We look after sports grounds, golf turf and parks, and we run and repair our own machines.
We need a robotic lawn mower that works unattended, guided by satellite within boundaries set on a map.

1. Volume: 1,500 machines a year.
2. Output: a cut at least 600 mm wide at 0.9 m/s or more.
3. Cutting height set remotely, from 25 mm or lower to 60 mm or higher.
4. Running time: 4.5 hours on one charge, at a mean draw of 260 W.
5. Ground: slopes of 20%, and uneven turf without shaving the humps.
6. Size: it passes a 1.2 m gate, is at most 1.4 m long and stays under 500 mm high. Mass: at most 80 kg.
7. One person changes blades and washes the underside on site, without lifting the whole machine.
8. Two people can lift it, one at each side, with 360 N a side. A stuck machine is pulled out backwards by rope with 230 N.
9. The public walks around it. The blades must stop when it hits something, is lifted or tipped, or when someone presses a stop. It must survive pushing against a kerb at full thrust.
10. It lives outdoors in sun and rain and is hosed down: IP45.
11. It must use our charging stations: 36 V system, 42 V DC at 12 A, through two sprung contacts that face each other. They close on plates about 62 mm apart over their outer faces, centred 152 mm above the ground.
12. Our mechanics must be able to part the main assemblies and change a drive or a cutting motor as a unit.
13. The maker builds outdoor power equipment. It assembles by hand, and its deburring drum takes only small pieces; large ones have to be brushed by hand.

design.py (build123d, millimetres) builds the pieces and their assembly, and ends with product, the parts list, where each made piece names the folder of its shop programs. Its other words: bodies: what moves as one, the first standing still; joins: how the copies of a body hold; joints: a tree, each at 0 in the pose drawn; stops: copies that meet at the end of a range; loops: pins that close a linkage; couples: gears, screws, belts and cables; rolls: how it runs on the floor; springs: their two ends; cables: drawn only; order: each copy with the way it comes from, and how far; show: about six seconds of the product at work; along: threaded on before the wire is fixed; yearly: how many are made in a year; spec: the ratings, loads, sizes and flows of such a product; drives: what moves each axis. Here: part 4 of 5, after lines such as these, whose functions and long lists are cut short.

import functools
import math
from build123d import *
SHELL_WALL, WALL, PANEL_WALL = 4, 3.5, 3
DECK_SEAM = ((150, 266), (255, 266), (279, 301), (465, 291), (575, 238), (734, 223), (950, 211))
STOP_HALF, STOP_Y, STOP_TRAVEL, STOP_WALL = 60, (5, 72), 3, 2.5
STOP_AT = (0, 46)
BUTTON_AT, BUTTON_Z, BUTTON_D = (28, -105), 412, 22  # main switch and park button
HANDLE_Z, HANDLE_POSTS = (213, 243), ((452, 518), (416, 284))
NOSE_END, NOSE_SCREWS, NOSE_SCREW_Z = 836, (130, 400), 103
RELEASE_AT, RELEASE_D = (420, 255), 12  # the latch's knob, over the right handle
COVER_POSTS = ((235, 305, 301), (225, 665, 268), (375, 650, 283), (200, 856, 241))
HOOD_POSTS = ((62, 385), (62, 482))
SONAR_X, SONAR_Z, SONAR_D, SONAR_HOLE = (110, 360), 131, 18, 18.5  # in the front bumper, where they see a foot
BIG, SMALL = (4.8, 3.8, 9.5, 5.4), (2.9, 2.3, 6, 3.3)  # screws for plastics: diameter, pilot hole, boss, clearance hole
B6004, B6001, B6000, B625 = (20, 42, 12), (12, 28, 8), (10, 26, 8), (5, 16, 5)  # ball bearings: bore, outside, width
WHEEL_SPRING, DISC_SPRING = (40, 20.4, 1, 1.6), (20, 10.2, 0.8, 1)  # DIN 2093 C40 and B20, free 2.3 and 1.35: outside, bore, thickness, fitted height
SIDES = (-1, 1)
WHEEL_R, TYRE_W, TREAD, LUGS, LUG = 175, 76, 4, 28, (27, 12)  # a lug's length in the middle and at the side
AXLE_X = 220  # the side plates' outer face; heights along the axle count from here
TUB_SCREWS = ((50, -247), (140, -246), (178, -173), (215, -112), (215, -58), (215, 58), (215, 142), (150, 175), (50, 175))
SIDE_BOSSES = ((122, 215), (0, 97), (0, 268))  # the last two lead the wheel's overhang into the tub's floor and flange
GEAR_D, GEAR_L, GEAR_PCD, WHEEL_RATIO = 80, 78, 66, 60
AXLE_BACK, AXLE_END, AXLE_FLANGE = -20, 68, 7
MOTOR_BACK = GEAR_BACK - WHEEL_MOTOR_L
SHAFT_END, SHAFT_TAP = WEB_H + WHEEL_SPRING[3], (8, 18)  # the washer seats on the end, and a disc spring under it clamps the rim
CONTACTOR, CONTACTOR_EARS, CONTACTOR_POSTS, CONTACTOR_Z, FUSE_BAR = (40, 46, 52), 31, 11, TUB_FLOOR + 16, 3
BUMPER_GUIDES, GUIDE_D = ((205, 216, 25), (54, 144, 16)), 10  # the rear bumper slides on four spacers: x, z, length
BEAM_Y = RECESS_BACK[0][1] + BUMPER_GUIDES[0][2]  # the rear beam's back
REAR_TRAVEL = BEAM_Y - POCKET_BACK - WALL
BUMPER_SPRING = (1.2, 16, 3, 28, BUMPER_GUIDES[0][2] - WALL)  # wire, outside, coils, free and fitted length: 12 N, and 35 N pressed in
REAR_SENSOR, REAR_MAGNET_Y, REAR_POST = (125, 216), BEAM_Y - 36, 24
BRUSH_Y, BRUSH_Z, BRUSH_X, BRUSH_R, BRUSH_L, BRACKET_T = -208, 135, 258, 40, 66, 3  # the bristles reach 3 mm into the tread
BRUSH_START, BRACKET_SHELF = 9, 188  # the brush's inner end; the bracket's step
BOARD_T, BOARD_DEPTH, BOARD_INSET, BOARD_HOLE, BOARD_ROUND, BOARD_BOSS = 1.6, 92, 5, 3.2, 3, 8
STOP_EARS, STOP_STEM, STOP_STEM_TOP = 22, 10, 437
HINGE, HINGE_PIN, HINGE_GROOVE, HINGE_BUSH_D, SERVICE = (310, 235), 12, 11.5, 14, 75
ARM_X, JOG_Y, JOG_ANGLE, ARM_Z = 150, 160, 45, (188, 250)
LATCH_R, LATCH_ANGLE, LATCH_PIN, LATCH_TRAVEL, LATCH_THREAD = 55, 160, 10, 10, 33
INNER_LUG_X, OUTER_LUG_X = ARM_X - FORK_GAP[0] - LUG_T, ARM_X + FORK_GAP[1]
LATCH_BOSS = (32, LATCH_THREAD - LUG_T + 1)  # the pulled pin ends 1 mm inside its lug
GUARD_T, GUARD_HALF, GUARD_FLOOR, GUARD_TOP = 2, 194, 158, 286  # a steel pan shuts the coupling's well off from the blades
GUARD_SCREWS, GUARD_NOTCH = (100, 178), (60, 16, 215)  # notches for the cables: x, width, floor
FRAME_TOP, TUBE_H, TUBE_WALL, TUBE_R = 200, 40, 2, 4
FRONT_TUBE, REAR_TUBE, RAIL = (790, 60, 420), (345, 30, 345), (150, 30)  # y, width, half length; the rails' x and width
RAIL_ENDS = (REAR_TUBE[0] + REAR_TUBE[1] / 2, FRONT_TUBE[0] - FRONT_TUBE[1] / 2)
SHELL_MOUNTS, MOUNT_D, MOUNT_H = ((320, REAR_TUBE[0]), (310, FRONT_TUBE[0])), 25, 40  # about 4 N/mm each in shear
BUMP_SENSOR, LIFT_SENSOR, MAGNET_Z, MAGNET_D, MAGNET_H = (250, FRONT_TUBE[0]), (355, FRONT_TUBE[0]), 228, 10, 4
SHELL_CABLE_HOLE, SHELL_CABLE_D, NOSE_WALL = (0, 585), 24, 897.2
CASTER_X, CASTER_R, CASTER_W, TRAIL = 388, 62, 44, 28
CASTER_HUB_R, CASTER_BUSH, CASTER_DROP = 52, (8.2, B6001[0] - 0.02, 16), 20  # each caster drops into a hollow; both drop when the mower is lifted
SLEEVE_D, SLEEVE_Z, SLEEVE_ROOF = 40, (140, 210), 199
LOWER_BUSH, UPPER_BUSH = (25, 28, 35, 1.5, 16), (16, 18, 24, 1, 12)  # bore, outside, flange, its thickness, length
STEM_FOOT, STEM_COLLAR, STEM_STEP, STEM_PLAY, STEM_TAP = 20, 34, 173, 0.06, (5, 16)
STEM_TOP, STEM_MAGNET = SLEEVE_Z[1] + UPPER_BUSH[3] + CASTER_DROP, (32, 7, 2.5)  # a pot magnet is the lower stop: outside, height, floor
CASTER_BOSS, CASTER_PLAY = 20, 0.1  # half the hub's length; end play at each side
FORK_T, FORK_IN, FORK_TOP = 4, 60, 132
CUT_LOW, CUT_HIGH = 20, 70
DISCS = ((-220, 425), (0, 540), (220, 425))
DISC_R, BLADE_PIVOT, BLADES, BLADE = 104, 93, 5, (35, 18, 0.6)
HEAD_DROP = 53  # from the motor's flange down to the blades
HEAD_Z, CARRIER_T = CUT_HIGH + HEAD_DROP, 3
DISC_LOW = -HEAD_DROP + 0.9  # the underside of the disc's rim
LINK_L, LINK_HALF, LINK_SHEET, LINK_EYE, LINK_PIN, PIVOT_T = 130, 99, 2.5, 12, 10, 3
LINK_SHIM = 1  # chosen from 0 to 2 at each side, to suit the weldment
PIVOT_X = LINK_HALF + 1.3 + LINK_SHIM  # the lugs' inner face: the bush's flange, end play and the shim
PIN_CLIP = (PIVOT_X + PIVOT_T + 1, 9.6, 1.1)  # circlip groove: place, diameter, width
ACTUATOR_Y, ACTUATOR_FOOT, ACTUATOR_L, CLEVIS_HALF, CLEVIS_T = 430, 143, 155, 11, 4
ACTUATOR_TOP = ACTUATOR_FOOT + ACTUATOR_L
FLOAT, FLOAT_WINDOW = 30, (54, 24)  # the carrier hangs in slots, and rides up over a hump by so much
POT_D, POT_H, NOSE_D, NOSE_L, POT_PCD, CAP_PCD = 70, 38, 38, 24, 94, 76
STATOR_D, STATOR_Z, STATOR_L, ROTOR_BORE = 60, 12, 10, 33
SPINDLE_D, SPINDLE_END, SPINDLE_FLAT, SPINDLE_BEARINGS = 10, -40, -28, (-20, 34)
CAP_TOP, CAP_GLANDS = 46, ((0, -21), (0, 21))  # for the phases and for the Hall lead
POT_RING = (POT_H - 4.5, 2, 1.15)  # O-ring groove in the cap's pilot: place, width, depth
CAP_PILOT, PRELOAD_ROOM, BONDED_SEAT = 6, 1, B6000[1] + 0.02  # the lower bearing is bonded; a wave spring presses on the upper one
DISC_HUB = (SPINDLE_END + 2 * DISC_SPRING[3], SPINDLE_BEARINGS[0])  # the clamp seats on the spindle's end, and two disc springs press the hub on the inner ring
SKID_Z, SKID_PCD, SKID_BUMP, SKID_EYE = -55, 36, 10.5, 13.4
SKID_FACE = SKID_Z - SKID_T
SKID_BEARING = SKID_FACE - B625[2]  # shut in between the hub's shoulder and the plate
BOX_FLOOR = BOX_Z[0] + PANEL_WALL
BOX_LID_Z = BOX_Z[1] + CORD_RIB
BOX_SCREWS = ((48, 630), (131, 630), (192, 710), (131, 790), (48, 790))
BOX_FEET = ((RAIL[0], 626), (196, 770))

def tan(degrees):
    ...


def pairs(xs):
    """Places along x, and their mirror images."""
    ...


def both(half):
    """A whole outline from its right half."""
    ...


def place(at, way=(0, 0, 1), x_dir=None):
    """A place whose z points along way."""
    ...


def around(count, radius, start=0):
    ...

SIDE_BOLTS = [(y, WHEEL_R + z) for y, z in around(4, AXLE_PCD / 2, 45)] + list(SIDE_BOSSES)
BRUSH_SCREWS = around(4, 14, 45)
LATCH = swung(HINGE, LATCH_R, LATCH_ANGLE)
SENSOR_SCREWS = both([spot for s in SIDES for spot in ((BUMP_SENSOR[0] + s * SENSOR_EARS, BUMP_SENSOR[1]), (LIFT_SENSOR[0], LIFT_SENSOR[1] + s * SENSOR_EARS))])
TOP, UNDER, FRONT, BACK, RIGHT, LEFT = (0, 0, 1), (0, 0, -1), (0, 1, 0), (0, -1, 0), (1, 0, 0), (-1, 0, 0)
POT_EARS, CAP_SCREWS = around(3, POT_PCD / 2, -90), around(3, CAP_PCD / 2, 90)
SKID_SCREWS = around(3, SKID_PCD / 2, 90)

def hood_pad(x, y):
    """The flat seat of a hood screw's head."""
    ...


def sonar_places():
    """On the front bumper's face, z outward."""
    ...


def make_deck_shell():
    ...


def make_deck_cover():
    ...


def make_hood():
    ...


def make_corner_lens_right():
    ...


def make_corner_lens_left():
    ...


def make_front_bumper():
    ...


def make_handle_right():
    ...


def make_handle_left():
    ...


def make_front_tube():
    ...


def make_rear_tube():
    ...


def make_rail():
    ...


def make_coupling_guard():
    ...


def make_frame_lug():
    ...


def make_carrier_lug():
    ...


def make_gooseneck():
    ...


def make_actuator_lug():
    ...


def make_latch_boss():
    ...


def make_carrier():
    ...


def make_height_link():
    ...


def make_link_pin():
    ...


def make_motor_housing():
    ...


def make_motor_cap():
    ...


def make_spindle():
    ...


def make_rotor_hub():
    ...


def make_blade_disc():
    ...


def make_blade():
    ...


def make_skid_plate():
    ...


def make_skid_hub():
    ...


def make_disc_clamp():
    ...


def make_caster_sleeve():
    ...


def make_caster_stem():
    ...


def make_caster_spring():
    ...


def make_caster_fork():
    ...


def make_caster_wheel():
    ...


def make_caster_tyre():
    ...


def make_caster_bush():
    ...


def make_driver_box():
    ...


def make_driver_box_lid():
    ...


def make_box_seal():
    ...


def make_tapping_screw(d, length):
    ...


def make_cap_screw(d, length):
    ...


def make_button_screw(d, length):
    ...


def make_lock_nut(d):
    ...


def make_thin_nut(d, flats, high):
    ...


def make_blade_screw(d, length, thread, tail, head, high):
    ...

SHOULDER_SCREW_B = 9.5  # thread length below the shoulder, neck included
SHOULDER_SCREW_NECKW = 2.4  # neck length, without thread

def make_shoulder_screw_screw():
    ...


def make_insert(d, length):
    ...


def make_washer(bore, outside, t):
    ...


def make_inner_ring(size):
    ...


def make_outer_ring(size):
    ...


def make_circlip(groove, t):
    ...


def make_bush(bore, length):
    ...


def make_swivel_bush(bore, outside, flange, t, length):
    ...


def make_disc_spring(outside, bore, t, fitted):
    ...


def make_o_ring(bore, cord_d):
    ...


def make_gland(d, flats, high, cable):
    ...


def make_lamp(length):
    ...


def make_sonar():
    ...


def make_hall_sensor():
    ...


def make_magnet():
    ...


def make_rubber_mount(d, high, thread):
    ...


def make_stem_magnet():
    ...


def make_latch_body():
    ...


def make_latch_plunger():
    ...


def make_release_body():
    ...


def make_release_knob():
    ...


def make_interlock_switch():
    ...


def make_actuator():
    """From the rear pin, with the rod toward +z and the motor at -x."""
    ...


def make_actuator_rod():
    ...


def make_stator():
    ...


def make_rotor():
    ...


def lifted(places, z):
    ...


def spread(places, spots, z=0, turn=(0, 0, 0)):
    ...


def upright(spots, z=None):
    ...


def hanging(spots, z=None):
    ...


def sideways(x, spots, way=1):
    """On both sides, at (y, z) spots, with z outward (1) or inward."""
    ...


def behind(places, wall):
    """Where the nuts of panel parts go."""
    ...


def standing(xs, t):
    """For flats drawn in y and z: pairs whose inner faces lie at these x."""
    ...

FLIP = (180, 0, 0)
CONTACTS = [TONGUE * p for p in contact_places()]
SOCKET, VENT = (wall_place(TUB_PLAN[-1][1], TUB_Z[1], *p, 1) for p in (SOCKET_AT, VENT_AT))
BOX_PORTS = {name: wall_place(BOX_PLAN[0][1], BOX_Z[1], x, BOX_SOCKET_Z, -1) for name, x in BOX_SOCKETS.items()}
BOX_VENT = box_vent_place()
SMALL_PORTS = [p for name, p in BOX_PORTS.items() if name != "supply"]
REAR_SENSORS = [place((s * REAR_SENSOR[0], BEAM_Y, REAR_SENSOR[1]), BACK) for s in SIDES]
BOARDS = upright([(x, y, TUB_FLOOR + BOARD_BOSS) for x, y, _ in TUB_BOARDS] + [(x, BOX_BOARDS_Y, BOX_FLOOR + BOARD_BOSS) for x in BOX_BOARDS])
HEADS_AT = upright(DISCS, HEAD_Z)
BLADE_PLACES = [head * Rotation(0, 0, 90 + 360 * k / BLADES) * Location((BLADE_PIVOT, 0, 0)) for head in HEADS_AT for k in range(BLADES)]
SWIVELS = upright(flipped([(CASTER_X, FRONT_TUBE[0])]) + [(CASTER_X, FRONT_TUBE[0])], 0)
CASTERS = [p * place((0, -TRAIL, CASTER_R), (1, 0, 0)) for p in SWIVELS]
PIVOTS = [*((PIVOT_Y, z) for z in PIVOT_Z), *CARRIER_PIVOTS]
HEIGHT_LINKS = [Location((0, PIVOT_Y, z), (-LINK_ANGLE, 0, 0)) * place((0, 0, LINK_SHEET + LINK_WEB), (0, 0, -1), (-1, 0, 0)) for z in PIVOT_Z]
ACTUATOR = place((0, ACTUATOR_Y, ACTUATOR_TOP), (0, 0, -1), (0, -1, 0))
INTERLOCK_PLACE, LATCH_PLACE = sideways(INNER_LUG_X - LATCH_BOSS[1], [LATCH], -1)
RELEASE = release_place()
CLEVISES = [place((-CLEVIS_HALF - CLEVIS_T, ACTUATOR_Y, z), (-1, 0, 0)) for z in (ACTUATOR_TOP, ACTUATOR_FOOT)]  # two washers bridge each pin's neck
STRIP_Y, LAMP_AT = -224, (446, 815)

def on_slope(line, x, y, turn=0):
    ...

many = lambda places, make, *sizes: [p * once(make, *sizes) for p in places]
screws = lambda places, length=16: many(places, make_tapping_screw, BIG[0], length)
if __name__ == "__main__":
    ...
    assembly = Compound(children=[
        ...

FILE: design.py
        *many(sideways(INNER_LUG_X, [LATCH], -1), make_latch_boss),  # Latch boss
        INTERLOCK_PLACE * make_interlock_switch(),  # Interlock switch-1
        LATCH_PLACE * make_latch_body(),  # Latch body-1
        LATCH_PLACE * make_latch_plunger(),  # Latch plunger-1
        RELEASE * make_release_body(),  # Release body-1
        RELEASE * make_release_knob(),  # Release knob-1
        Location((0, 0, GUARD_FLOOR - GUARD_T)) * make_coupling_guard(),  # Coupling guard-1
        *screws([place((x, REAR_TUBE[0] - REAR_TUBE[1] / 2 - GUARD_T, FRAME_TOP - TUBE_H / 2), BACK) for x in pairs(GUARD_SCREWS)]),  # Guard screw
        Location((0, FRONT_TUBE[0], FRAME_TOP - TUBE_H / 2)) * make_front_tube(),  # Front tube-1
        Location((0, REAR_TUBE[0], FRAME_TOP - TUBE_H / 2)) * make_rear_tube(),  # Rear tube-1
        *many([Location((s * RAIL[0], sum(RAIL_ENDS) / 2, FRAME_TOP - TUBE_H / 2), (0, 0, 90)) for s in SIDES], make_rail),  # Rail
        *many(standing([PIVOT_X], PIVOT_T), make_frame_lug),  # Frame lug
        *many(standing([CLEVIS_HALF], CLEVIS_T), make_gooseneck),  # Gooseneck
        *many(SWIVELS, make_caster_sleeve),  # Caster sleeve
        *many(SWIVELS, make_caster_stem),  # Caster stem
        *many(lifted(SWIVELS, STEM_STEP), make_caster_spring),  # Caster spring
        *many(lifted(SWIVELS, STEM_TOP), make_stem_magnet),  # Stem magnet
        *many(lifted(SWIVELS, STEM_TOP + STEM_MAGNET[2]), make_cap_screw, 5, 16),  # Stem screw
        *many([p * place((0, 0, FORK_TOP), (0, 0, -1), (-1, 0, 0)) for p in SWIVELS], make_caster_fork),  # Caster fork
        *many(spread(SWIVELS, [(0, 0)], SLEEVE_Z[0], FLIP), make_swivel_bush, *LOWER_BUSH),  # Lower swivel bush
        *many(lifted(SWIVELS, SLEEVE_Z[1]), make_swivel_bush, *UPPER_BUSH),  # Upper swivel bush
        *many(CASTERS, make_caster_wheel),  # Caster wheel
        *many(CASTERS, make_caster_tyre),  # Caster tyre
        *many(lifted(CASTERS, -CASTER_BOSS) + lifted(CASTERS, CASTER_BOSS - B6001[2]), make_outer_ring, B6001),  # Caster bearing outer ring
        *many(lifted(CASTERS, -CASTER_BOSS) + lifted(CASTERS, CASTER_BOSS - B6001[2]), make_inner_ring, B6001),  # Caster bearing inner ring
        *many(spread(CASTERS, [(0, 0)], 0, FLIP) + CASTERS, make_caster_bush),  # Caster bush
        *many(lifted(CASTERS, FORK_IN / 2 + FORK_T), make_cap_screw, 8, 80),  # Caster axle
        *many(spread(CASTERS, [(0, 0)], -FORK_IN / 2 - FORK_T, FLIP), make_lock_nut, 8),  # Caster nut
        Location((0, 0, HEAD_Z - CARRIER_T)) * make_carrier(),  # Carrier-1
        *many(standing([PIVOT_X], PIVOT_T), make_carrier_lug),  # Carrier lug
        *many(standing([CLEVIS_HALF], PIVOT_T), make_actuator_lug),  # Actuator lug
        *many(HEIGHT_LINKS, make_height_link),  # Height link
        *many(sideways(LINK_HALF, PIVOTS), make_bush, LINK_PIN, 7),  # Link bush
        *many(sideways(PIVOT_X - LINK_SHIM, PIVOTS), make_washer, LINK_PIN + 0.1, 16, LINK_SHIM),  # Link shim
        *many([place((0, *p), (1, 0, 0)) for p in PIVOTS], make_link_pin),  # Link pin
        *many(sideways(PIN_CLIP[0], PIVOTS), make_circlip, PIN_CLIP[1], 1),  # Link circlip
        ACTUATOR * make_actuator(),  # Height actuator-1
        ACTUATOR * make_actuator_rod(),  # Height actuator rod-1
        *many([p * Rotation(FLIP) for p in CLEVISES], make_shoulder_screw_screw),  # Actuator pin

        *many([*CLEVISES, *lifted(CLEVISES, 1)], make_washer, 5.3, 10, 1),  # Actuator washer
        *many(lifted(CLEVISES, 2), make_lock_nut, 5),  # Actuator nut
        *many(HEADS_AT, make_motor_housing),  # Motor housing
        *many(spread(HEADS_AT, POT_EARS, 6), make_cap_screw, 5, 16),  # Motor housing screw
        *many(spread(HEADS_AT, POT_EARS, -CARRIER_T, FLIP), make_lock_nut, 5),  # Motor housing nut
        *many(HEADS_AT, make_motor_cap),  # Motor cap
        *many(spread(HEADS_AT, CAP_SCREWS, POT_H + 4), make_cap_screw, 4, 12),  # Motor cap screw
        *many(lifted(HEADS_AT, POT_RING[0] + POT_RING[1] / 2), make_o_ring, 57.5, 1.5),  # Motor O-ring
        *many(spread(HEADS_AT, CAP_GLANDS, CAP_TOP), make_gland, 8, 11, 15, 5),  # Motor gland
        *many(HEADS_AT, make_stator),  # Cutting motor stator
        *many(HEADS_AT, make_rotor),  # Cutting motor rotor
        *many(HEADS_AT, make_rotor_hub),  # Rotor hub
        *many(HEADS_AT, make_spindle),  # Spindle
        *many(lifted(HEADS_AT, SPINDLE_BEARINGS[0]) + lifted(HEADS_AT, SPINDLE_BEARINGS[1]), make_outer_ring, B6000),  # Spindle bearing outer ring
        *many(lifted(HEADS_AT, SPINDLE_BEARINGS[0]) + lifted(HEADS_AT, SPINDLE_BEARINGS[1]), make_inner_ring, B6000),  # Spindle bearing inner ring
        *many(lifted(HEADS_AT, SPINDLE_BEARINGS[1] + B6000[2]), make_washer, 21, 25.5, PRELOAD_ROOM),  # Bearing wave spring
        *many(HEADS_AT, make_blade_disc),  # Blade disc
        *many(spread(HEADS_AT, [(0, 0)], DISC_HUB[0], FLIP) + lifted(HEADS_AT, SPINDLE_END), make_disc_spring, *DISC_SPRING),  # Hub disc spring
        *many(spread(BLADE_PLACES, [(0, 0)], DISC_LOW, FLIP), make_insert, 4, 6),  # Disc insert
        *many(lifted(BLADE_PLACES, -HEAD_DROP), make_blade),  # Blade
        *many(spread(BLADE_PLACES, [(0, 0)], -HEAD_DROP - 0.1, FLIP), make_blade_screw, 5.2, 1, 4, 6, 10, 2.5),  # Blade screw
        *many(HEADS_AT, make_disc_clamp),  # Disc clamp
        *many(spread(HEADS_AT, [(0, 0)], SKID_BEARING, FLIP), make_cap_screw, 5, 30),  # Disc screw
        *many(lifted(HEADS_AT, SKID_BEARING), make_outer_ring, B625),  # Skid bearing outer ring
        *many(lifted(HEADS_AT, SKID_BEARING), make_inner_ring, B625),  # Skid bearing inner ring
        *many(HEADS_AT, make_skid_hub),  # Skid hub
        *many(lifted(HEADS_AT, SKID_FACE), make_skid_plate),  # Skid plate
        *many(spread(HEADS_AT, SKID_SCREWS, SKID_Z), make_tapping_screw, SMALL[0], 9.5),  # Skid screw
        Location() * make_driver_box(),  # Driver box-1
        Location() * make_box_seal(),  # Box seal-1
        Location() * make_driver_box_lid(),  # Driver box lid-1
        *screws(upright(both(BOX_SCREWS), BOX_LID_Z + PANEL_WALL)),  # Box lid screw
        *screws(upright([*both(BOX_FEET), *SENSOR_SCREWS], BOX_FLOOR)),  # Frame screw
        *many([Location((s * LIFT_SENSOR[0], LIFT_SENSOR[1], FRAME_TOP), (0, 0, 90)) for s in SIDES], make_hall_sensor),  # Lift sensor
        *many(upright(both([BUMP_SENSOR]), FRAME_TOP) + REAR_SENSORS, make_hall_sensor),  # Bump sensor
        *many([*upright(both([BUMP_SENSOR]), MAGNET_Z), *lifted(REAR_SENSORS, BEAM_Y - REAR_MAGNET_Y), place((MAGNET_H / 2 - ARM_X, *LATCH), LEFT)], make_magnet),  # Magnet
        *many(upright(both(SHELL_MOUNTS), FRAME_TOP), make_rubber_mount, MOUNT_D, MOUNT_H, 8),  # Shell mount
        *many(hanging(both(SHELL_MOUNTS), FRAME_TOP - TUBE_WALL), make_button_screw, 8, 10),  # Mount foot screw
        *many(upright(both(SHELL_MOUNTS), FRAME_TOP + MOUNT_H + SHELL_WALL), make_button_screw, 8, 12),  # Shell screw
        Location() * make_deck_shell(),  # Deck shell-1
        Location() * make_front_bumper(),  # Front bumper-1
        *screws([place((x, NOSE_WALL - SHELL_WALL - 0.05, NOSE_SCREW_Z), (0, -1, 0)) for x in pairs(NOSE_SCREWS)], 13),  # Front bumper screw
        Location() * make_handle_left(),  # Handle left-1
        Location() * make_handle_right(),  # Handle right-1
        *screws(upright(both(HANDLE_POSTS), HANDLE_Z[1] + SHELL_WALL)),  # Handle screw
        *many([on_slope(DECK_SEAM, s * LAMP_AT[0], LAMP_AT[1], 90) for s in SIDES], make_lamp, 60),  # Corner lamp
        Location() * make_deck_cover(),  # Deck cover-1
        *screws(lifted(hanging(both(COVER_POSTS)), SHELL_WALL)),  # Cover screw
        Location() * make_hood(),  # Hood-1
        *screws(hanging([hood_pad(*p) for p in both(HOOD_POSTS)])),  # Hood screw
        Location() * make_corner_lens_left(),  # Corner lens left-1
        Location() * make_corner_lens_right(),  # Corner lens right-1
        *many(sonar_places(), make_sonar),  # Ultrasonic sensor
        *many(behind(sonar_places(), PANEL_WALL), make_thin_nut, SONAR_D, 22, 3),  # Sensor nut
    ])


# ---------------------------------------------------------------- product
def nth(name, *numbers):
    return [f"{name}-{n}" for n in numbers]


def run(name, count, first=1):
    return nth(name, *range(first, first + count))


def batch(name, count, k):
    """The k-th lot of so many copies."""
    return run(name, count, (k - 1) * count + 1)


def each(k, *names):
    return [f"{name}-{k}" for name in names]


def made(material, finish, *names):
    return {name: {"folder": name.lower().replace(" ", "_"), "material": material, "finish": finish} for name in names}


def standard(what, *names):
    return {name: {"bought": what, **({"finish": "zinc flake"} if what.startswith(("ISO", "TAPPING")) else {})} for name in names}


def locking(what, *names):
    """Steel screws locked by a nylon patch on the thread, DIN 267-28; an adhesive would crack the ASA that they pass."""
    return standard(what + " with nylon patch", *names)


def bought(what, material, finish, grams, *threads, **more):
    return {"bought": what, "material": material, "finish": finish, "grams": grams, **({"threads": list(threads)} if threads else {}), **more}


def thread(male, d, pitch, z0, z1, x=0, y=0):
    return {"male": male, "d": d, "pitch": pitch, "from": [x, y, z0], "to": [x, y, z1]}


def put(copies, way=None, travel=40):
    return {"put": [copies] if isinstance(copies, str) else copies, **({"from": list(way), "travel": travel} if way else {})}


def along(copies, *path):
    return {"put": copies, "path": [list(move) for move in path]}


def group(name, way, travel, *steps):
    """Built aside, then put in as one."""
    return [{"group": name, "steps": list(steps)}, put("@" + name, way, travel)]


def rings(name, k):
    return each(k, f"{name} bearing outer ring", f"{name} bearing inner ring")


def hinge(name, on, moves, at, axis, **more):
    return {"name": name, "type": "hinge", "on": on, "moves": moves, "at": list(at), "axis": list(axis), **more}


HANDS = ((1, "left", LEFT, RIGHT), (2, "right", RIGHT, LEFT))  # copy number, side, outward, inward
DARK, ORANGE, AMBER, BLACK = "#3a3a3c plastic", "#f4581c plastic", "#ffc400 plastic", "black plastic"
WHEEL_DRIVE = "brushless planetary gear motor 80 mm, 36 V, 150 W, 60:1, 20 N m, with Hall encoder and 1 N m spring brake"
CUT_MOTOR = "frameless brushless motor, stator 60 x 10, 36 V winding, 0.5 N m, 1.4 N m peak, with Hall encoder"
BRUSH_DRIVE = "planetary gear motor 36 mm, 36 V, 300 rpm, 0.6 N m, IP67, with encoder and suppressor, long shaft"
HEIGHT_DRIVE = "electric linear actuator 12 V, 1500 N, 6 mm/s, stroke 50, with end switches and potentiometer"
PLUNGER = "spring index plunger M20x1.5, pin 10, travel 10, for a Bowden cable"
PULL = "Bowden cable pull M12 with knob, travel 10"
CONNECTOR = "keyed circular {} M16, 3 x 16 A and 9 signal pins, IP67"
STOP_SWITCH = "sealed stop switch, 2 separate NC contacts, 60 V 3 A, spring return"

PIECES = {
    **made("ASA", DARK, "Body", "Rear bumper", "Console", "Stop button", "Wheel cap", "Deck shell", "Front bumper"),
    **made("ASA", ORANGE, "Top panel", "Front panel left", "Front panel right", "Deck cover", "Hood"),
    **made("PC", AMBER, "Light strip", "Corner lens left", "Corner lens right"),
    **made("PP-GF30", BLACK, "Tub", "Lid", "Driver box", "Driver box lid"),
    **made("PA6-GF30", "#8c8c8e plastic", "Wheel rim"),
    **made("PA6-GF30", DARK, "Handle left", "Handle right", "Contact tongue"),
    **made("PA6-GF30", BLACK, "Blade disc", "Skid hub", "Caster wheel"),
    **made("rubber EPDM", "black rubber", "Tyre", "Caster tyre", "Inner bumper link", "Outer bumper link"),
    **made("aluminium A380", "aluminium", "Axle housing", "Motor housing", "Motor cap"),
    **made("structural steel S355", "black paint", "Side plate left", "Side plate right", "Rear beam", "Gooseneck"),
    **made("structural steel S355", "zinc steel", "Carrier", "Caster fork"),
    **made("mild steel S235", "black paint", "Brush bracket", "Front tube", "Rear tube", "Rail", "Hinge lug", "Frame lug", "Latch boss", "Caster sleeve", "Coupling guard"),
    **made("mild steel S235", "zinc steel", "Carrier lug", "Actuator lug", "Height link", "Caster stem", "Battery strap"),
    **made("stainless steel 303", "stainless steel", "Wheel shaft", "Link pin", "Spindle", "Disc clamp", "Caster bush"),
    **made("stainless steel 304", "stainless steel", "Caster spring", "Bumper spring"),
    **made("aluminium 6061-T6", "aluminium", "Rotor hub"),
    **made("aluminium 5052-H32", "aluminium", "Skid plate"),
    **made("stainless steel 420", "stainless steel", "Blade"),
    **made("phosphor bronze", "nickel", "Charging contact"),
    **made("FR4", "green", "Main board", "Motor board", "Deck board"),
    **standard("TAPPING 4.8x16", "Lid screw", "Strap screw", "Receiver screw", "Tongue screw", "Panel screw", "Link screw", "Box lid screw", "Frame screw", "Handle screw", "Cover screw", "Hood screw",
               "Contactor screw", "Guard screw"),
    **standard("TAPPING 4.8x19", "Console screw"), **standard("TAPPING 4.8x13", "Front bumper screw"),
    **standard("TAPPING 2.9x9.5", "Board screw", "Skid screw"),
    **locking("ISO4762 M3x8", "Brush motor screw"), **locking("ISO4762 M4x12", "Motor cap screw"),
    **standard("ISO4762 M5x16", "Motor housing screw", "Rear sensor screw"), **locking("ISO4762 M5x16", "Stem screw"), **locking("ISO4762 M5x30", "Disc screw"), **locking("ISO4762 M5x35", "Gearbox screw"),
    **locking("ISO4762 M6x16", "Side plate screw"), **locking("ISO4762 M6x20", "Axle screw"), **standard("ISO4762 M6x20", "Beam screw"),
    **locking("ISO4762 M8x16", "Wheel screw"), **standard("ISO4762 M8x80", "Caster axle"),
    **standard("ISO7380 M3x10", "Contact screw"), **locking("ISO7380 M4x10", "Brush screw", "Stop switch screw"), **locking("ISO7380 M6x10", "Bumper screw"),
    **locking("ISO7380 M8x10", "Mount foot screw"), **locking("ISO7380 M8x12", "Shell screw"),
    **standard("ISO10511 M3", "Contact nut"), **standard("ISO7040 M5", "Actuator nut", "Motor housing nut", "Rear sensor nut"),
    **standard("ISO7040 M6", "Beam nut"), **standard("ISO7380 M6x12", "Terminal screw"), **standard("ISO7040 M8", "Caster nut"), **standard("ISO7089 M5", "Actuator washer"),
    **standard("INSERT M6x10", "Tub insert"), **standard("INSERT M4x6", "Disc insert"),
    **standard("ORING 80x2.5", "Axle O-ring"), **standard("ORING 57.5x1.5", "Motor O-ring"), **standard("MAGNET 10x4", "Magnet"),
    **{f"{name} bearing {side} ring": bought(f"sealed ball bearing {size}-2RS", "bearing steel", "steel", round(grams * share, 1)) for side, share in (("outer", 0.6), ("inner", 0.4))
       for name, size, grams in (("Axle", 6004, 69), ("Caster", 6001, 21), ("Spindle", 6000, 19), ("Skid", 625, 5))},
    "Wheel washer": bought("large washer ISO 7093 M8", "stainless steel", "stainless steel", 6),
    "Brush washer": bought("large washer ISO 7093 M4", "stainless steel", "stainless steel", 0.8),
    "Bumper washer": bought("large washer ISO 7093 M6", "stainless steel", "black", 2.8),
    "Link shim": bought("shim ring DIN 988 10 x 16 x 1", "stainless steel", "stainless steel", 1),
    **{f"{name} bumper guide": bought(f"round threaded spacer 10 x {length}, M6 through", "stainless steel", "stainless steel", 0.4 * length, thread(False, 6, 1, 0, length))
       for name, (_, _, length) in zip(("Upper", "Lower"), BUMPER_GUIDES)},
    "Wheel disc spring": bought("disc spring DIN 2093 C40, free height 2.3", "stainless spring steel", "steel", 7.3),
    "Hub disc spring": bought("disc spring DIN 2093 B20, free height 1.35", "stainless spring steel", "steel", 1.5),
    "Bearing wave spring": bought("bearing preload wave washer 21 x 25.5 x 0.3, free height 2.5", "spring steel", "steel", 0.4, flexible=True),
    "Wheel shaft circlip": bought("shaft circlip DIN 471 20 x 1.2, groove 19 x 1.3", "stainless spring steel", "steel", 1.3, flexible=True),
    "Hinge circlip": bought("shaft circlip DIN 471 12 x 1, groove 11.5 x 1.1", "stainless spring steel", "steel", 0.5, flexible=True),
    "Link circlip": bought("shaft circlip DIN 471 10 x 1, groove 9.6 x 1.1", "stainless spring steel", "steel", 0.3, flexible=True),
    "Shaft seal": bought("rotary shaft seal 20 x 42 x 7, type AS, nbr", "rubber", "black rubber", 12),
    "Grommet": bought("push-in cable grommet, bore 10, hole 14, panel 4", "rubber EPDM", "black rubber", 1),
    "Screw seal": bought("bonded sealing washer M5", "rubber NBR", "black rubber", 0.4),
    "Socket gasket": bought("flat gasket 24 x 31 x 1.5", "rubber EPDM", "black rubber", 0.6),
    "Battery pad": bought("self-adhesive EPDM sponge strip 20 x 4", "foam", "black rubber", 1),
    "Tub seal": bought("EPDM sponge cord 4 mm, spliced into a ring", "foam", "black rubber", 12),
    "Box seal": bought("EPDM sponge cord 4 mm, spliced into a short ring", "foam", "black rubber", 7),
    "Hinge bush": bought("flanged plain bush 12 x 14 x 6, flange 20, plastic", "filled pa6 with solid lubricant", "dark grey plastic", 0.7),
    "Link bush": bought("flanged plain bush 10 x 12 x 7, flange 18, plastic", "filled pa6 with solid lubricant", "dark grey plastic", 0.6),
    "Lower swivel bush": bought("flanged plain bush 25 x 28 x 16, flange 35, plastic", "filled pa6 with solid lubricant", "dark grey plastic", 3.6),
    "Upper swivel bush": bought("flanged plain bush 16 x 18 x 12, flange 24, plastic", "filled pa6 with solid lubricant", "dark grey plastic", 1.2),
    "Stem magnet": bought("neodymium pot magnet N35, 32 x 7 with counterbore for M5", "steel and neodymium", "zinc steel", 39),
    "Hinge pin": bought("grooved clevis pin 12 x 22, stainless", "stainless steel", "stainless steel", 29),
    "Actuator pin": bought("shoulder screw 6 x 30, M5, ISO 7379, 12.9", "alloy steel 12.9", "zinc flake", 10.4, thread(True, 5, 0.8, -SHOULDER_SCREW_NECKW, -SHOULDER_SCREW_B)),
    "Blade screw": bought("mower blade shoulder screw 5.2 x 1, M4, with thread lock", "stainless steel", "stainless steel", 2, thread(True, 4, 0.7, -1, -7)),
    "Shell mount": bought("rubber buffer mount 25 x 40 M8, 40 Shore A, two tapped holes", "rubber CR", "black rubber", 38, thread(False, 8, 1.25, 0, 10), thread(False, 8, 1.25, MOUNT_H, MOUNT_H - 10)),
    "Latch body": bought(PLUNGER, "zinc steel", "zinc steel", 120, thread(True, 20, 1.5, -1, -LATCH_THREAD)),
    "Latch plunger": bought(PLUNGER, "steel pin, blackened", "black", 35),
    "Release body": bought(PULL, "stainless steel", "black", 32, thread(True, RELEASE_D, 1.5, 0, -20)),
    "Release knob": bought(PULL, "steel stem with a pa6 knob", "black", 14),
    "Interlock switch": bought("magnetic safety switch M20x1.5, 2 NO contacts, 24 V 0.4 A, IP67", "pa6", "black", 30, thread(True, 20, 1.5, -1, -LATCH_THREAD)),
    "Wheel gearbox": bought(WHEEL_DRIVE, "steel", "steel", 1350, *(thread(False, 5, 0.8, AXLE_BACK, AXLE_BACK - 12, x, y) for x, y in around(4, GEAR_PCD / 2))),
    "Wheel gearbox output": bought(WHEEL_DRIVE, "steel", "steel", 330),
    "Wheel motor": bought(WHEEL_DRIVE, "aluminium, steel and copper", "black paint", 650),
    "Wheel motor rotor": bought(WHEEL_DRIVE, "steel with neodymium magnets", "nickel", 300),
    "Wheel brake": bought(WHEEL_DRIVE, "steel", "zinc steel", 300),
    "Brush motor": bought(BRUSH_DRIVE, "steel and zinc", "steel", 370, *(thread(False, 3, 0.5, 0, -7, x, y) for x, y in BRUSH_SCREWS)),
    "Brush motor shaft": bought(BRUSH_DRIVE, "stainless steel", "stainless steel", 40, thread(False, 4, 0.7, BRUSH_START + BRUSH_L, BRUSH_START + BRUSH_L - 12)),
    "Wheel brush": bought("tufted roller brush 80 x 66, nylon bristles", "pa6", "#dcdcd4 plastic", 55),
    "Cutting motor stator": bought(CUT_MOTOR, "laminated silicon steel and copper", "copper", 140),
    "Cutting motor rotor": bought(CUT_MOTOR, "steel ring with neodymium magnets", "nickel", 54),
    "Height actuator": bought(HEIGHT_DRIVE, "aluminium and zinc", "aluminium", 673),
    "Height actuator rod": bought(HEIGHT_DRIVE, "stainless steel", "chrome", 217),
    "Battery": bought("lithium-ion battery 36 V 49 Ah, with BMS protection, thermistor and 80 A fuse", "cells in a PC-ABS case", "#23303c plastic", 11000),
    "Contactor": bought("sealed DC contactor 80 V 100 A, coil 12 V 5.5 W, M6 terminals", "pa6", "black", 190, *(thread(False, 6, 1, CONTACTOR[2], CONTACTOR[2] - 14, 0, s * CONTACTOR_POSTS) for s in SIDES)),
    "Fuse block": bought("terminal-mounted holder with two cube fuses, 58 V, 40 A and 30 A", "tinned copper and pa6", "black", 90),
    "RTK receiver": bought("RTK GNSS receiver with correction radio, LTE and Bluetooth, 12 V 3 W, CAN", "PC-ABS case", "grey plastic", 130),
    "GNSS antenna": bought("multi-band GNSS antenna, 70 mm, stud mount", "ASA", "white plastic", 120, thread(True, 12, 1.5, 0, -14)),
    "Main switch": bought("sealed latching push switch 22 mm, 48 V 2 A", "anodised aluminium", "black", 20, thread(True, BUTTON_D, 1, 0, -20)),
    "Park button": bought("sealed piezo push button 22 mm, 42 V 0.2 A", "anodised aluminium", "black", 20, thread(True, BUTTON_D, 1, 0, -20)),
    "Button nut": bought("panel nut M22 x 1", "pa6", "black", 1, thread(False, BUTTON_D, 1, 0, 3)),
    "Stop switch": bought(STOP_SWITCH, "pa6", "yellow plastic", 30, *(thread(False, 4, 0.7, 0, 8, s * STOP_EARS) for s in SIDES)),
    "Stop switch stem": bought(STOP_SWITCH, "anodised aluminium", "aluminium", 10),
    "Harness socket": bought(CONNECTOR.format("panel socket"), "pa6", "black", 9, thread(True, 16, 1.5, 0, -12), thread(True, 16, 0.75, 3, 13)),
    "Harness plug": bought(CONNECTOR.format("cable plug"), "pa6", "black", 16, thread(False, 16, 0.75, 3, 13)),
    "Angled plug": bought(CONNECTOR.format("angled cable plug"), "pa6", "black", 18, thread(False, 16, 0.75, 3, 13)),
    "Console socket": bought("keyed circular panel socket M16, 12 signal pins and coax, IP67", "pa6", "black", 9, thread(True, 16, 1.5, 0, -12), thread(True, 16, 0.75, 3, 13)),
    "Console plug": bought("keyed circular angled cable plug M16, 12 signal pins and coax, IP67", "pa6", "black", 18, thread(False, 16, 0.75, 3, 13)),
    "Harness nut": bought("panel nut M16 x 1.5, nylon", "pa6", "black", 1.3, thread(False, 16, 1.5, 0, 4.5)),
    "Motor gland": bought("cable gland M8, cable 3 to 5 mm, nylon, IP68", "pa6", "black", 2, thread(True, 8, 1.25, 0, -8)),
    "Vent": bought("membrane breather vent M12 x 1.5, IP68", "pa6", "black", 2, thread(True, 12, 1.5, 0, -10)),
    "Panel nut": bought("gland locknut M12 x 1.5, nylon", "pa6", "black", 1, thread(False, 12, 1.5, 0, 5)),
    "Deck socket": bought("keyed circular panel socket, 2 x 45 A and 4 signal pins, IP67", "pa6", "black", 22, thread(True, 24, 1.5, 0, -14), thread(True, 22, 1, 3, 13)),
    "Socket nut": bought("panel nut M24 x 1.5", "pa6", "black", 2, thread(False, 24, 1.5, 0, 5)),
    "Deck plug": bought("keyed circular cable plug, 2 x 45 A and 4 signal pins, IP67", "pa6", "black", 35, thread(False, 22, 1, 3, 13)),
    "Tail lamp": bought("sealed amber LED bar 360 mm, 12 V 3 W, self-adhesive", "PC", AMBER, 15),
    "Corner lamp": bought("sealed amber LED bar 60 mm, 12 V 0.6 W, self-adhesive", "PC", AMBER, 3),
    "Ultrasonic sensor": bought("ultrasonic distance sensor M18 x 1, 12 V 0.3 W, IP67", "pa6", "black", 14, thread(True, SONAR_D, 1, 0, -18)),
    "Sensor nut": bought("panel nut M18 x 1", "pa6", "black", 0.6, thread(False, SONAR_D, 1, 0, 3)),
    **{name: bought("sealed three-axis Hall sensor, flange mount, 12 V 0.1 W", "pa6", "black", 10) for name in ("Lift sensor", "Bump sensor")},
}
PIECES["Bumper screw"]["finish"] = "black zinc flake"
PIECES["Latch boss"]["threads"] = [thread(False, 20, 1.5, 0, LATCH_BOSS[1])]
PIECES["Wheel shaft"]["threads"] = [thread(False, 8, 1.25, SHAFT_END, SHAFT_END - SHAFT_TAP[1])]
PIECES["Caster stem"]["threads"] = [thread(False, 5, 0.8, STEM_TOP, STEM_TOP - STEM_TAP[1])]

FRAME = ["Front tube-1", "Rear tube-1", *run("Rail", 2), *run("Hinge lug", 4), *run("Frame lug", 2), *run("Gooseneck", 2), *run("Caster sleeve", 2), *run("Latch boss", 2)]
BODIES = {
    "drive unit": ["Tub-1"],
    "stop button": ["Stop button-1", "Stop switch stem-1"],
    "rear bumper": ["Rear bumper-1", *nth("Magnet", 3, 4)],
    "deck": [*FRAME, "Latch body-1", "Interlock switch-1", "Release body-1", "Panel nut-3", *run("Hinge pin", 2), *run("Hinge circlip", 2), "Coupling guard-1", *run("Guard screw", 4),
             *(c for name in ("Lower swivel bush", "Upper swivel bush", "Caster spring") for c in run(name, 2)),
             *run("Link pin", 2), *nth("Link circlip", 1, 2, 5, 6), *nth("Link shim", 1, 2, 5, 6), "Actuator pin-1", *nth("Actuator washer", 1, 3), "Actuator nut-1",
             "Driver box-1", "Box seal-1", "Driver box lid-1", "Vent-2", "Panel nut-4", *run("Box lid screw", 10), *run("Frame screw", 12), *run("Motor board", 3, 3), "Deck board-1", *run("Board screw", 16, 13),
             *run("Harness socket", 6, 3), *run("Harness nut", 6, 4), *run("Harness plug", 6), *each(2, "Deck socket", "Socket gasket", "Socket nut", "Deck plug"),
             *run("Lift sensor", 2), *run("Bump sensor", 2), *run("Magnet", 2), *run("Shell mount", 4), *run("Mount foot screw", 4), *run("Shell screw", 4),
             "Deck shell-1", "Front bumper-1", *run("Front bumper screw", 4), "Handle left-1", "Handle right-1", *run("Handle screw", 4), *run("Corner lamp", 2),
             "Deck cover-1", *run("Cover screw", 8), "Hood-1", *run("Hood screw", 4), "Corner lens left-1", "Corner lens right-1", *run("Ultrasonic sensor", 4), *run("Sensor nut", 4)],
    "latch": ["Latch plunger-1"],
    "release": ["Release knob-1"],
    "lower link": ["Height link-1", *nth("Link bush", 1, 3, 5, 7)],
    "upper link": ["Height link-2", *nth("Link bush", 2, 4, 6, 8)],
    "carrier": ["Carrier-1", *run("Carrier lug", 2), *run("Actuator lug", 2), *run("Link pin", 2, 3), *nth("Link circlip", 3, 4, 7, 8), *nth("Link shim", 3, 4, 7, 8),
                *(c for name in ("Motor housing", "Motor cap", "Motor O-ring", "Cutting motor stator", "Bearing wave spring") for c in run(name, 3)), *run("Motor gland", 6),
                *run("Motor housing screw", 9), *run("Motor housing nut", 9), *run("Motor cap screw", 9), *run("Spindle bearing outer ring", 6)],
    "hanger": ["Actuator pin-2", *nth("Actuator washer", 2, 4), "Actuator nut-2"],
    "actuator": ["Height actuator-1"],
    "actuator rod": ["Height actuator rod-1"],
}
JOINTS = [
    {"name": "stop", "type": "slide", "on": "drive unit", "moves": "stop button", "at": [*STOP_AT, STOP_STEM_TOP], "axis": list(UNDER), "range": [0, STOP_TRAVEL], "holds_by": ["Stop switch stem-1", "Stop switch-1"]},
    {"name": "rear bump", "type": "slide", "on": "drive unit", "moves": "rear bumper", "at": [0, BEAM_Y, REAR_SENSOR[1]], "axis": list(FRONT), "range": [0, REAR_TRAVEL]},
    hinge("service", "drive unit", "deck", (0, *HINGE), RIGHT, range=[0, SERVICE], after={"release": LATCH_TRAVEL, "latch": LATCH_TRAVEL}, holds_by=["Latch plunger-1", "Side plate right-1"]),
    {"name": "latch", "type": "slide", "on": "deck", "moves": "latch", "at": [INNER_LUG_X, *LATCH], "axis": list(LEFT), "range": [0, LATCH_TRAVEL], "holds_by": ["Latch plunger-1", "Latch body-1"]},
    {"name": "release", "type": "slide", "on": "deck", "moves": "release", "at": list(RELEASE.position), "axis": list(RELEASE.z_axis.direction), "range": [0, LATCH_TRAVEL], "holds_by": ["Release knob-1", "Release body-1"]},
    hinge("lower link", "deck", "lower link", (0, *PIVOTS[0]), RIGHT),  # the actuator's stroke swings both links by LINK_ANGLE each way
    hinge("upper link", "deck", "upper link", (0, *PIVOTS[1]), RIGHT),
    hinge("carrier", "upper link", "carrier", (0, *PIVOTS[3]), RIGHT),
    {"name": "float", "type": "slide", "on": "carrier", "moves": "hanger", "at": [0, ACTUATOR_Y, ACTUATOR_FOOT], "axis": list(UNDER), "range": [0, FLOAT], "holds_by": "load", "after": {"cutting height": CUT_HIGH - CUT_LOW}},
    hinge("actuator", "deck", "actuator", (0, ACTUATOR_Y, ACTUATOR_TOP), RIGHT),
    {"name": "cutting height", "type": "slide", "on": "actuator", "moves": "actuator rod", "at": [0, ACTUATOR_Y, ACTUATOR_FOOT], "axis": list(UNDER), "range": [0, CUT_HIGH - CUT_LOW]},
]
DRIVES = [{"joint": "cutting height", "by": ["Height actuator-1", "Height actuator rod-1"], "rated": 1500, "peak": 1500, "speed": 6, "brake": True}]
COUPLES = [{"follows": "latch", "drive": "release", "ratio": 1, "cable": True}]
STOPS = [{"joint": "rear bump", "at": 0, "between": ["Rear bumper-1", "Bumper washer-1"]}, {"joint": "rear bump", "at": REAR_TRAVEL, "between": ["Rear bumper-1", "Rear beam-1"]},
         *({"joint": "float", "at": at, "between": ["Actuator pin-2", "Actuator lug-1"]} for at in (0, FLOAT))]
SPRINGS = []
JOINS = [  # the frame and the carrier are MIG welded
    *([tube, rail, "weld"] for tube in FRAME[:2] for rail in run("Rail", 2)),
    *(["Rear tube-1", lug, "weld"] for lug in (*run("Hinge lug", 4), *run("Gooseneck", 2))),
    *(["Front tube-1", lug, "weld"] for lug in (*run("Frame lug", 2), *run("Caster sleeve", 2))),
    *(["Carrier-1", lug, "weld"] for lug in (*run("Carrier lug", 2), *run("Actuator lug", 2))),
    ["Latch boss-1", "Hinge lug-1", "weld"], ["Latch boss-2", "Hinge lug-3", "weld"], ["Stop button-1", "Stop switch stem-1", "glue"], ["Magnet-5", "Side plate left-1", "glue"],
    *([insert, "Tub-1", "press"] for insert in run("Tub insert", 2 * len(SIDE_BOLTS))),
    *([f"Link bush-{k}", f"Height link-{2 - k % 2}", "press"] for k in range(1, 9)),
    ["Light strip-1", "Body-1", "glue"],
    ["Tail lamp-1", "Body-1", "glue"], *([pad, "Battery-1", "glue"] for pad in run("Battery pad", 2)),
]
for k, hand, out, _ in HANDS:
    x = out[0]
    BODIES[f"{hand} wheel"] = [*each(k, "Wheel rim", "Tyre", "Wheel cap", "Wheel shaft", "Wheel shaft circlip", "Wheel disc spring", "Wheel washer", "Wheel screw", "Wheel gearbox output"), *nth("Axle bearing inner ring", k, k + 2)]
    BODIES[f"{hand} rotor"] = each(k, "Wheel motor rotor")
    BODIES[f"{hand} brush"] = each(k, "Wheel brush", "Brush motor shaft", "Brush washer", "Brush screw")
    BODIES[f"{hand} caster fork"] = [*each(k, "Caster fork", "Caster stem", "Caster axle", "Caster nut", "Stem magnet", "Stem screw"), *(c for name in ("Caster bearing inner ring", "Caster bush") for c in nth(name, k, k + 2))]
    BODIES[f"{hand} caster wheel"] = [*each(k, "Caster wheel", "Caster tyre"), *nth("Caster bearing outer ring", k, k + 2)]
    JOINTS += [hinge(f"{hand} wheel", "drive unit", f"{hand} wheel", (x * AXLE_X, 0, WHEEL_R), LEFT),
               hinge(f"{hand} rotor", "drive unit", f"{hand} rotor", (x * (AXLE_X + MOTOR_BACK), 0, WHEEL_R), LEFT),
               hinge(f"{hand} brush", "drive unit", f"{hand} brush", (x * BRUSH_X, BRUSH_Y, BRUSH_Z), out),
               {"name": f"{hand} swivel", "type": "turn-slide", "on": "deck", "moves": f"{hand} caster fork", "at": [x * CASTER_X, FRONT_TUBE[0], SLEEVE_Z[0]], "axis": list(UNDER), "range": [0, CASTER_DROP]},
               hinge(f"{hand} caster", f"{hand} caster fork", f"{hand} caster wheel", (x * CASTER_X, FRONT_TUBE[0] - TRAIL, CASTER_R), LEFT)]
    STOPS += [{"joint": f"{hand} swivel.slide", "at": 0, "between": each(k, "Caster stem", "Lower swivel bush")}, {"joint": f"{hand} swivel.slide", "at": CASTER_DROP, "between": each(k, "Stem magnet", "Upper swivel bush")}]
    (guide_x, guide_z, _), stem = BUMPER_GUIDES[0], [x * CASTER_X, FRONT_TUBE[0]]
    SPRINGS += [{"copy": f"Caster spring-{k}", "from": [f"{hand} caster fork", [*stem, STEM_STEP]], "to": ["deck", [*stem, SLEEVE_ROOF]]},
                {"copy": f"Bumper spring-{k}", "from": ["drive unit", [x * guide_x, BEAM_Y, guide_z]], "to": ["rear bumper", [x * guide_x, BEAM_Y - BUMPER_SPRING[-1], guide_z]]}]
    COUPLES.append({"follows": f"{hand} rotor", "drive": f"{hand} wheel", "ratio": WHEEL_RATIO, "between": each(k, "Wheel motor rotor", "Wheel gearbox output"), "unit": True})
    DRIVES += [{"joint": f"{hand} wheel", "by": each(k, "Wheel motor", "Wheel motor rotor"), "rated": 20, "peak": 40, "speed": 330, "brake": True},
               {"joint": f"{hand} brush", "by": each(k, "Brush motor", "Brush motor shaft"), "rated": 0.6, "peak": 1.2, "speed": 1800}]
    JOINS += [[*each(k, "Tyre", "Wheel rim"), "glue"], [*each(k, "Wheel cap", "Wheel rim"), "snap"], [*each(k, "Caster tyre", "Caster wheel"), "glue"], [*each(k, "Caster stem", "Caster fork"), "weld"],
              [*each(k, "Shaft seal", "Axle housing"), "press"], [f"Hinge bush-{k}", f"Side plate {hand}-1", "press"], [f"Corner lens {hand}-1", "Deck cover-1", "glue"],
              [f"Corner lamp-{k}", "Deck shell-1", "glue"], [f"Magnet-{k}", "Deck shell-1", "glue"], [f"Magnet-{k + 2}", "Rear bumper-1", "glue"],
              [*each(k, "Lower swivel bush", "Caster sleeve"), "press"], [*each(k, "Upper swivel bush", "Caster sleeve"), "press"]]
    for n in (k, k + 2):
        JOINS += [[f"Axle bearing outer ring-{n}", f"Axle housing-{k}", "press"], [f"Axle bearing inner ring-{n}", f"Wheel shaft-{k}", "press"],
                  [f"Caster bearing outer ring-{n}", f"Caster wheel-{k}", "press"]]
for k, (x, y) in enumerate(DISCS, 1):
    BODIES[f"disc {k}"] = [*each(k, "Spindle", "Rotor hub", "Cutting motor rotor", "Blade disc", "Disc clamp", "Disc screw", "Skid bearing inner ring"), *nth("Spindle bearing inner ring", k, k + 3), *nth("Hub disc spring", k, k + 3),
                           *batch("Disc insert", BLADES, k), *batch("Blade screw", BLADES, k)]
    BODIES[f"skid {k}"] = [*each(k, "Skid hub", "Skid plate", "Skid bearing outer ring"), *batch("Skid screw", 3, k)]
    JOINTS += [hinge(f"disc {k}", "carrier", f"disc {k}", (x, y, HEAD_Z), UNDER), hinge(f"skid {k}", f"disc {k}", f"skid {k}", (x, y, HEAD_Z + SKID_BEARING), TOP)]
    DRIVES.append({"joint": f"disc {k}", "by": each(k, "Cutting motor stator", "Cutting motor rotor"), "rated": 0.5, "peak": 1.4, "speed": 15600})
    JOINS += [[*each(k, "Cutting motor stator", "Motor housing"), "glue"], [*each(k, "Cutting motor rotor", "Rotor hub"), "glue"], [*each(k, "Rotor hub", "Spindle"), "press"],
              [*each(k, "Skid bearing outer ring", "Skid hub"), "press"], [*each(k, "Spindle bearing outer ring", "Motor housing"), "glue"],
              *([f"Spindle bearing inner ring-{n}", f"Spindle-{k}", "press"] for n in (k, k + 3)),
              *([insert, f"Blade disc-{k}", "press"] for insert in batch("Disc insert", BLADES, k))]
for n, spot in enumerate(BLADE_PLACES):
    BODIES[f"blade {n + 1}"] = [f"Blade-{n + 1}"]
    JOINTS.append(hinge(f"blade {n + 1}", f"disc {n // BLADES + 1}", f"blade {n + 1}", (spot.position.X, spot.position.Y, CUT_HIGH), TOP))


def side_steps(k, hand, out, back):
    """A side plate and its axle module."""
    return [*group(f"{hand} side plate", out, 40, put(f"Side plate {hand}-1"), put([f"Hinge bush-{k}", *["Magnet-5"] * (hand == "left")], out)), put(batch("Side plate screw", len(SIDE_BOSSES), k), out),
            *group(f"{hand} axle", out, 230, put(f"Axle housing-{k}"), put(rings("Axle", k), back, 50), put(f"Wheel shaft-{k}", back, 150), put(rings("Axle", k + 2), out, 80),
                   put(f"Wheel shaft circlip-{k}", out, 70), put(f"Shaft seal-{k}", out, 70), put(f"Axle O-ring-{k}", back, 40),
                   put(each(k, "Wheel gearbox", "Wheel gearbox output", "Wheel motor", "Wheel motor rotor", "Wheel brake"), back),
                   put(batch("Screw seal", 4, k), out, 80), put(batch("Gearbox screw", 4, k), out, 120)),
            put(batch("Axle screw", 4, k), out, 120)]


def wheel_steps(k, hand, out, back):
    return [*group(f"{hand} brush", out, 140, put(f"Brush bracket-{k}"), put(each(k, "Brush motor", "Brush motor shaft"), back, 100), put(batch("Brush motor screw", 4, k), out, 90)),
            put(batch("Beam screw", 2, k), out, 120), put(batch("Beam nut", 2, k), back, 25),
            put(f"Wheel brush-{k}", out, 80), put(f"Brush washer-{k}", out), put(f"Brush screw-{k}", out),
            *group(f"{hand} wheel", out, 90, put(f"Wheel rim-{k}"), put(f"Tyre-{k}", back, 90)), put(f"Wheel disc spring-{k}", out),
            put(f"Wheel washer-{k}", out), put(f"Wheel screw-{k}", out), put(f"Wheel cap-{k}", out)]


def caster_steps(k, hand):
    return [put(f"Lower swivel bush-{k}", UNDER), put(f"Upper swivel bush-{k}", TOP), put(f"Caster spring-{k}", UNDER, 70),
            *group(f"{hand} caster", UNDER, 110, put(f"Caster fork-{k}"), put(f"Caster stem-{k}", TOP),
                   *group(f"{hand} caster wheel", UNDER, 130, put(f"Caster wheel-{k}"), put(f"Caster tyre-{k}", RIGHT, 60), put(rings("Caster", k), LEFT), put(rings("Caster", k + 2), RIGHT),
                          put(f"Caster bush-{k}", LEFT), put(f"Caster bush-{k + 2}", RIGHT)),
                   put(f"Caster axle-{k}", RIGHT, 90), put(f"Caster nut-{k}", LEFT)),
            put(f"Stem magnet-{k}", TOP), put(f"Stem screw-{k}", TOP)]


def head_steps(k):
    return [*group(f"cutting motor {k}", TOP, 100, put(f"Motor housing-{k}"), put(f"Cutting motor stator-{k}", TOP),
                   *group(f"spindle {k}", TOP, 90, put(f"Spindle-{k}"), put(f"Rotor hub-{k}", TOP), put(f"Cutting motor rotor-{k}", TOP), put(rings("Spindle", k), UNDER), put(rings("Spindle", k + 3), TOP)),
                   put(f"Bearing wave spring-{k}", TOP), *group(f"motor cap {k}", TOP, 40, put(f"Motor cap-{k}"), put(f"Motor O-ring-{k}", UNDER), put(batch("Motor gland", 2, k), TOP)), put(batch("Motor cap screw", 3, k), TOP)),
            put(batch("Motor housing screw", 3, k), TOP, 80), put(batch("Motor housing nut", 3, k), UNDER)]


def disc_steps(k):
    return [*group(f"disc {k}", UNDER, 60, put(f"Blade disc-{k}"), put(batch("Disc insert", BLADES, k), UNDER), put(batch("Blade", BLADES, k), UNDER), put(batch("Blade screw", BLADES, k), UNDER)),
            *(put(spring, UNDER) for spring in nth("Hub disc spring", k, k + 3)), put(f"Disc clamp-{k}", UNDER),
            *group(f"skid {k}", UNDER, 40, put(f"Skid hub-{k}"), put(rings("Skid", k), TOP), put(f"Skid plate-{k}", TOP), put(batch("Skid screw", 3, k), TOP)),
            put(f"Disc screw-{k}", UNDER)]


def pin_steps(*numbers):
    return [put(nth("Link shim", *numbers, *(n + 4 for n in numbers)), BACK if 1 in numbers else FRONT, 30), put(nth("Link pin", *numbers), RIGHT, 240),
            put(nth("Link circlip", *numbers), LEFT, 20), put(nth("Link circlip", *(n + 4 for n in numbers)), RIGHT, 20)]


def clevis_steps(k):
    return [put(f"Actuator pin-{k}", RIGHT, 50), *(put(washer, LEFT) for washer in nth("Actuator washer", k, k + 2)), put(f"Actuator nut-{k}", LEFT)]


def outward(p, way=1):
    return [way * v for v in p.z_axis.direction]

DECK_STEPS = [
    put("Front tube-1"), put(run("Rail", 2), BACK), put("Rear tube-1", BACK), put(run("Frame lug", 2), BACK), put(run("Caster sleeve", 2), TOP, 80), put(run("Gooseneck", 2), TOP),
    *(step for k, hand, _, back in HANDS for step in group(f"{hand} latch lug", BACK, 60, put(f"Hinge lug-{2 * k - 1}"), put(f"Latch boss-{k}", back))), put(nth("Hinge lug", 2, 4), BACK, 60),
    put("Coupling guard-1", UNDER, 140), put(run("Guard screw", 4), BACK, 110), put("Interlock switch-1", RIGHT, 48),
    *(step for k, hand, _, _ in HANDS for step in caster_steps(k, hand)),
    put(["Height actuator-1", "Height actuator rod-1"], UNDER, 200), *clevis_steps(1),
    *group("carrier", UNDER, 150, put("Carrier-1"), put([*run("Carrier lug", 2), *run("Actuator lug", 2)], TOP), *(step for k in (1, 2, 3) for step in head_steps(k)),
           *(step for k in (1, 2) for step in group(f"link {k}", TOP, 100, put(f"Height link-{k}"), put(nth("Link bush", k, k + 2), LEFT), put(nth("Link bush", k + 4, k + 6), RIGHT))), *pin_steps(3, 4)),
    *pin_steps(1, 2), *clevis_steps(2),
    *group("driver box", TOP, 60, put("Driver box-1"), put("Socket gasket-2", outward(SMALL_PORTS[0])), put([*run("Harness socket", 6, 3), "Deck socket-2"], outward(SMALL_PORTS[0])),
           along([*run("Harness nut", 6, 4), "Socket nut-2"], outward(SMALL_PORTS[0], -13), (0, 0, 50)),
           put([*run("Motor board", 3, 3), "Deck board-1"], TOP, 50), put(run("Board screw", 16, 13), TOP, 50),
           put("Vent-2", outward(BOX_VENT)), put("Panel nut-4", outward(BOX_VENT, -1), 20), put("Box seal-1", TOP)),
    put([*run("Lift sensor", 2), *run("Bump sensor", 2), *run("Shell mount", 4)], TOP), put(run("Frame screw", 12), TOP, 70), put(run("Mount foot screw", 4), UNDER, 60),
    put("Driver box lid-1", TOP), put(run("Box lid screw", 10), TOP),
    put([*run("Harness plug", 6), "Deck plug-2"], outward(SMALL_PORTS[0]), 20),  # the shell's lead is long enough to be plugged in before the shell is lowered
    *group("shell", TOP, 280, put("Deck shell-1"), put(run("Magnet", 2), UNDER), put(run("Corner lamp", 2), TOP), put("Handle left-1", LEFT, 120), put("Handle right-1", RIGHT, 120),
           put(run("Handle screw", 4), TOP, 80), *group("front bumper", FRONT, 80, put("Front bumper-1"),
                                                          *(step for k, p in enumerate(sonar_places(), 1) for step in (put(f"Ultrasonic sensor-{k}", outward(p)), put(f"Sensor nut-{k}", outward(p, -1), 20)))),
           put(run("Front bumper screw", 4), BACK),
           put(["Release body-1", "Release knob-1"], outward(RELEASE), 60), put("Panel nut-3", outward(RELEASE, -1))),
    put(run("Shell screw", 4), TOP, 100),
    *group("cover", TOP, 130, put("Deck cover-1"), put("Hood-1", TOP), put(run("Hood screw", 4), UNDER), put(["Corner lens left-1", "Corner lens right-1"], UNDER)),
    put(run("Cover screw", 8), UNDER, 260), *(step for k in (1, 2, 3) for step in disc_steps(k)),
]
ORDER = [
    put("Tub-1"), *(put(batch("Tub insert", len(SIDE_BOLTS), k), out) for k, _, out, _ in HANDS),
    put("Socket gasket-1", outward(SOCKET)), put(["Deck socket-1", "Vent-1"], outward(SOCKET)), put(["Socket nut-1", "Panel nut-1"], outward(SOCKET, -1), 30),
    put(["Main board-1", *run("Motor board", 2)], TOP, 220), put(run("Board screw", 12), TOP, 220),
    put("Contactor-1", TOP, 220), put(run("Contactor screw", 2), TOP, 220), put("Fuse block-1", TOP, 150), put(run("Terminal screw", 2), TOP, 150),
    *(step for hand in HANDS for step in side_steps(*hand)),
    put("Battery-1", TOP, 220), put(run("Battery pad", 2), TOP), put("Battery strap-1", TOP, 220), put(run("Strap screw", 4), TOP, 220), put("Tub seal-1", TOP),
    *group("lid", TOP, 60, put("Lid-1"), put([*run("Harness socket", 2), "Console socket-1"], TOP), put(run("Harness nut", 3), UNDER, 80), put("RTK receiver-1", UNDER, 80), put(run("Receiver screw", 2), UNDER, 80)),
    put(run("Lid screw", 2 * len(TUB_SCREWS)), TOP, 100),
    *group("rear beam", BACK, 90, put("Rear beam-1"), put("Grommet-1", BACK, 15), put(nth("Bump sensor", 3, 4), BACK), put(run("Rear sensor screw", 4), BACK), put(run("Rear sensor nut", 4), FRONT),
           put([*run("Upper bumper guide", 2), *run("Lower bumper guide", 2)], BACK), put(run("Bumper screw", 4), FRONT, 90), put(run("Bumper spring", 2), BACK),
           *group("tongue", BACK, 60, put("Contact tongue-1"), *(step for k, p in enumerate(CONTACTS, 1) for step in (
               put(f"Charging contact-{k}", outward(p)), put(batch("Contact screw", 2, k), outward(p)), put(batch("Contact nut", 2, k), outward(p, -1), 12)))),
           put(run("Tongue screw", 2), FRONT)),
    *(step for hand in HANDS for step in wheel_steps(*hand)), put(run("Angled plug", 2), TOP),
    *group("body", TOP, 170, put("Body-1"), put([*run("Inner bumper link", 2), *run("Outer bumper link", 2)], UNDER, 90), put(run("Link screw", 4), UNDER, 90),
           put(["Tail lamp-1", "Light strip-1", "GNSS antenna-1"], TOP, 70), put("Panel nut-2", UNDER), put(["Stop switch-1", "Stop switch stem-1"], TOP), put(run("Stop switch screw", 2), UNDER),
           put(["Top panel-1", "Front panel left-1", "Front panel right-1"], TOP, 70), put(run("Panel screw", 8), UNDER)),
    put("Console plug-1", TOP), *group("console", TOP, 70, put("Console-1"), put(["Main switch-1", "Park button-1"], TOP), put(run("Button nut", 2), UNDER)),
    put(run("Console screw", 4), TOP, 80), put("Stop button-1", TOP),
    *group("rear bumper", (0, -1, -0.03), 220, put("Rear bumper-1"), put(nth("Magnet", 3, 4), FRONT)), put(run("Bumper washer", 4), BACK, 70), put(run("Bumper screw", 4, 5), BACK, 70),
    *group("deck", FRONT, 200, *DECK_STEPS),
    *(step for k, _, out, back in HANDS for step in (put(f"Hinge pin-{k}", back), put(f"Hinge circlip-{k}", out, 15))),
    put(["Latch body-1", "Latch plunger-1"], LEFT, 48), along(["Deck plug-1"], outward(SOCKET, 75), (0, 0, 260)),
]


def cable(d, bend=3.6, **runs):
    """A cable through the corners of one run on each body, with round bends; between two runs it hangs free."""
    through = []
    for body, corners in runs.items():
        spots = [Vector(p) for p in corners]
        ways = [(b - a).normalized() for a, b in zip(spots, spots[1:])]
        stops = [(spots[0], ways[0])]
        for p, a, b in zip(spots[1:], ways, ways[1:]):
            lead = max(bend * d * tan(a.get_angle(b) / 2), d)
            stops += [(p - a * lead, a), (p + b * lead, b)]
        through += [[body.replace("_", " "), [round(v, 1) for v in p], [round(v, 3) for v in way]] for p, way in [*stops, (spots[-1], ways[-1])]]
    return {"d": d, "finish": "black rubber", "through": through}


def rise(board, plug, z):
    """From a plug on a board straight up to a height."""
    x, y, top = BOARDS[board].position + Vector(*plug, BOARD_T)
    return [(x, y, top), (x, y, z)]


def jumper(d, start, end, z, body="drive_unit"):
    return cable(d, **{body: rise(*start, z) + rise(*end, z)[::-1]})


def tip(port, z, du=0, dv=0):
    """A point on a socket's axis, or beside it."""
    return (port * Location((du, dv, z))).position


def pigtail(d, port, board, plug, z, du=0, tail=-12):
    """In the driver box: from a socket's tail up, and over to a plug on a board."""
    start = tip(BOX_PORTS[port], tail, du)
    turn = start + (0, 3.7 * d, 0)
    return cable(d, deck=[start, turn, (turn.X, turn.Y, z), *rise(board, plug, z)[::-1]])


def out_of_box(port, run=14, plug=42):
    return [tip(BOX_PORTS[port], z) for z in (plug, plug + run)]


def beside(plug, du):
    return plug[0] + du, plug[1]


def into_motor(x, y, gland):
    """Down through a gland of a cutting motor to its stator's board."""
    u, v = CAP_GLANDS[gland]
    return [(x + u, y + v, HEAD_Z + z) for z in (CAP_TOP + 20, STATOR_Z + STATOR_L + 6)]


# Where the plugs stand on the boards
MOTOR_PLUGS = {"power": (-23.5, -39), "phases": (4.5, -37.4), "hall": (0, 40.5), "brake": (-18, 40.5), "bus": (23, 40.5)}
DECK_PLUGS = {"power": (-21.4, -38), "motors": ((-4.5, -40), (9.5, -40), (23.5, -40)), "actuator": (34.6, 17), "shell": (-18, 40.5), "frame": (8, 40.5), "bus": (34.6, 1.6), "bus in": (34.6, -12)}
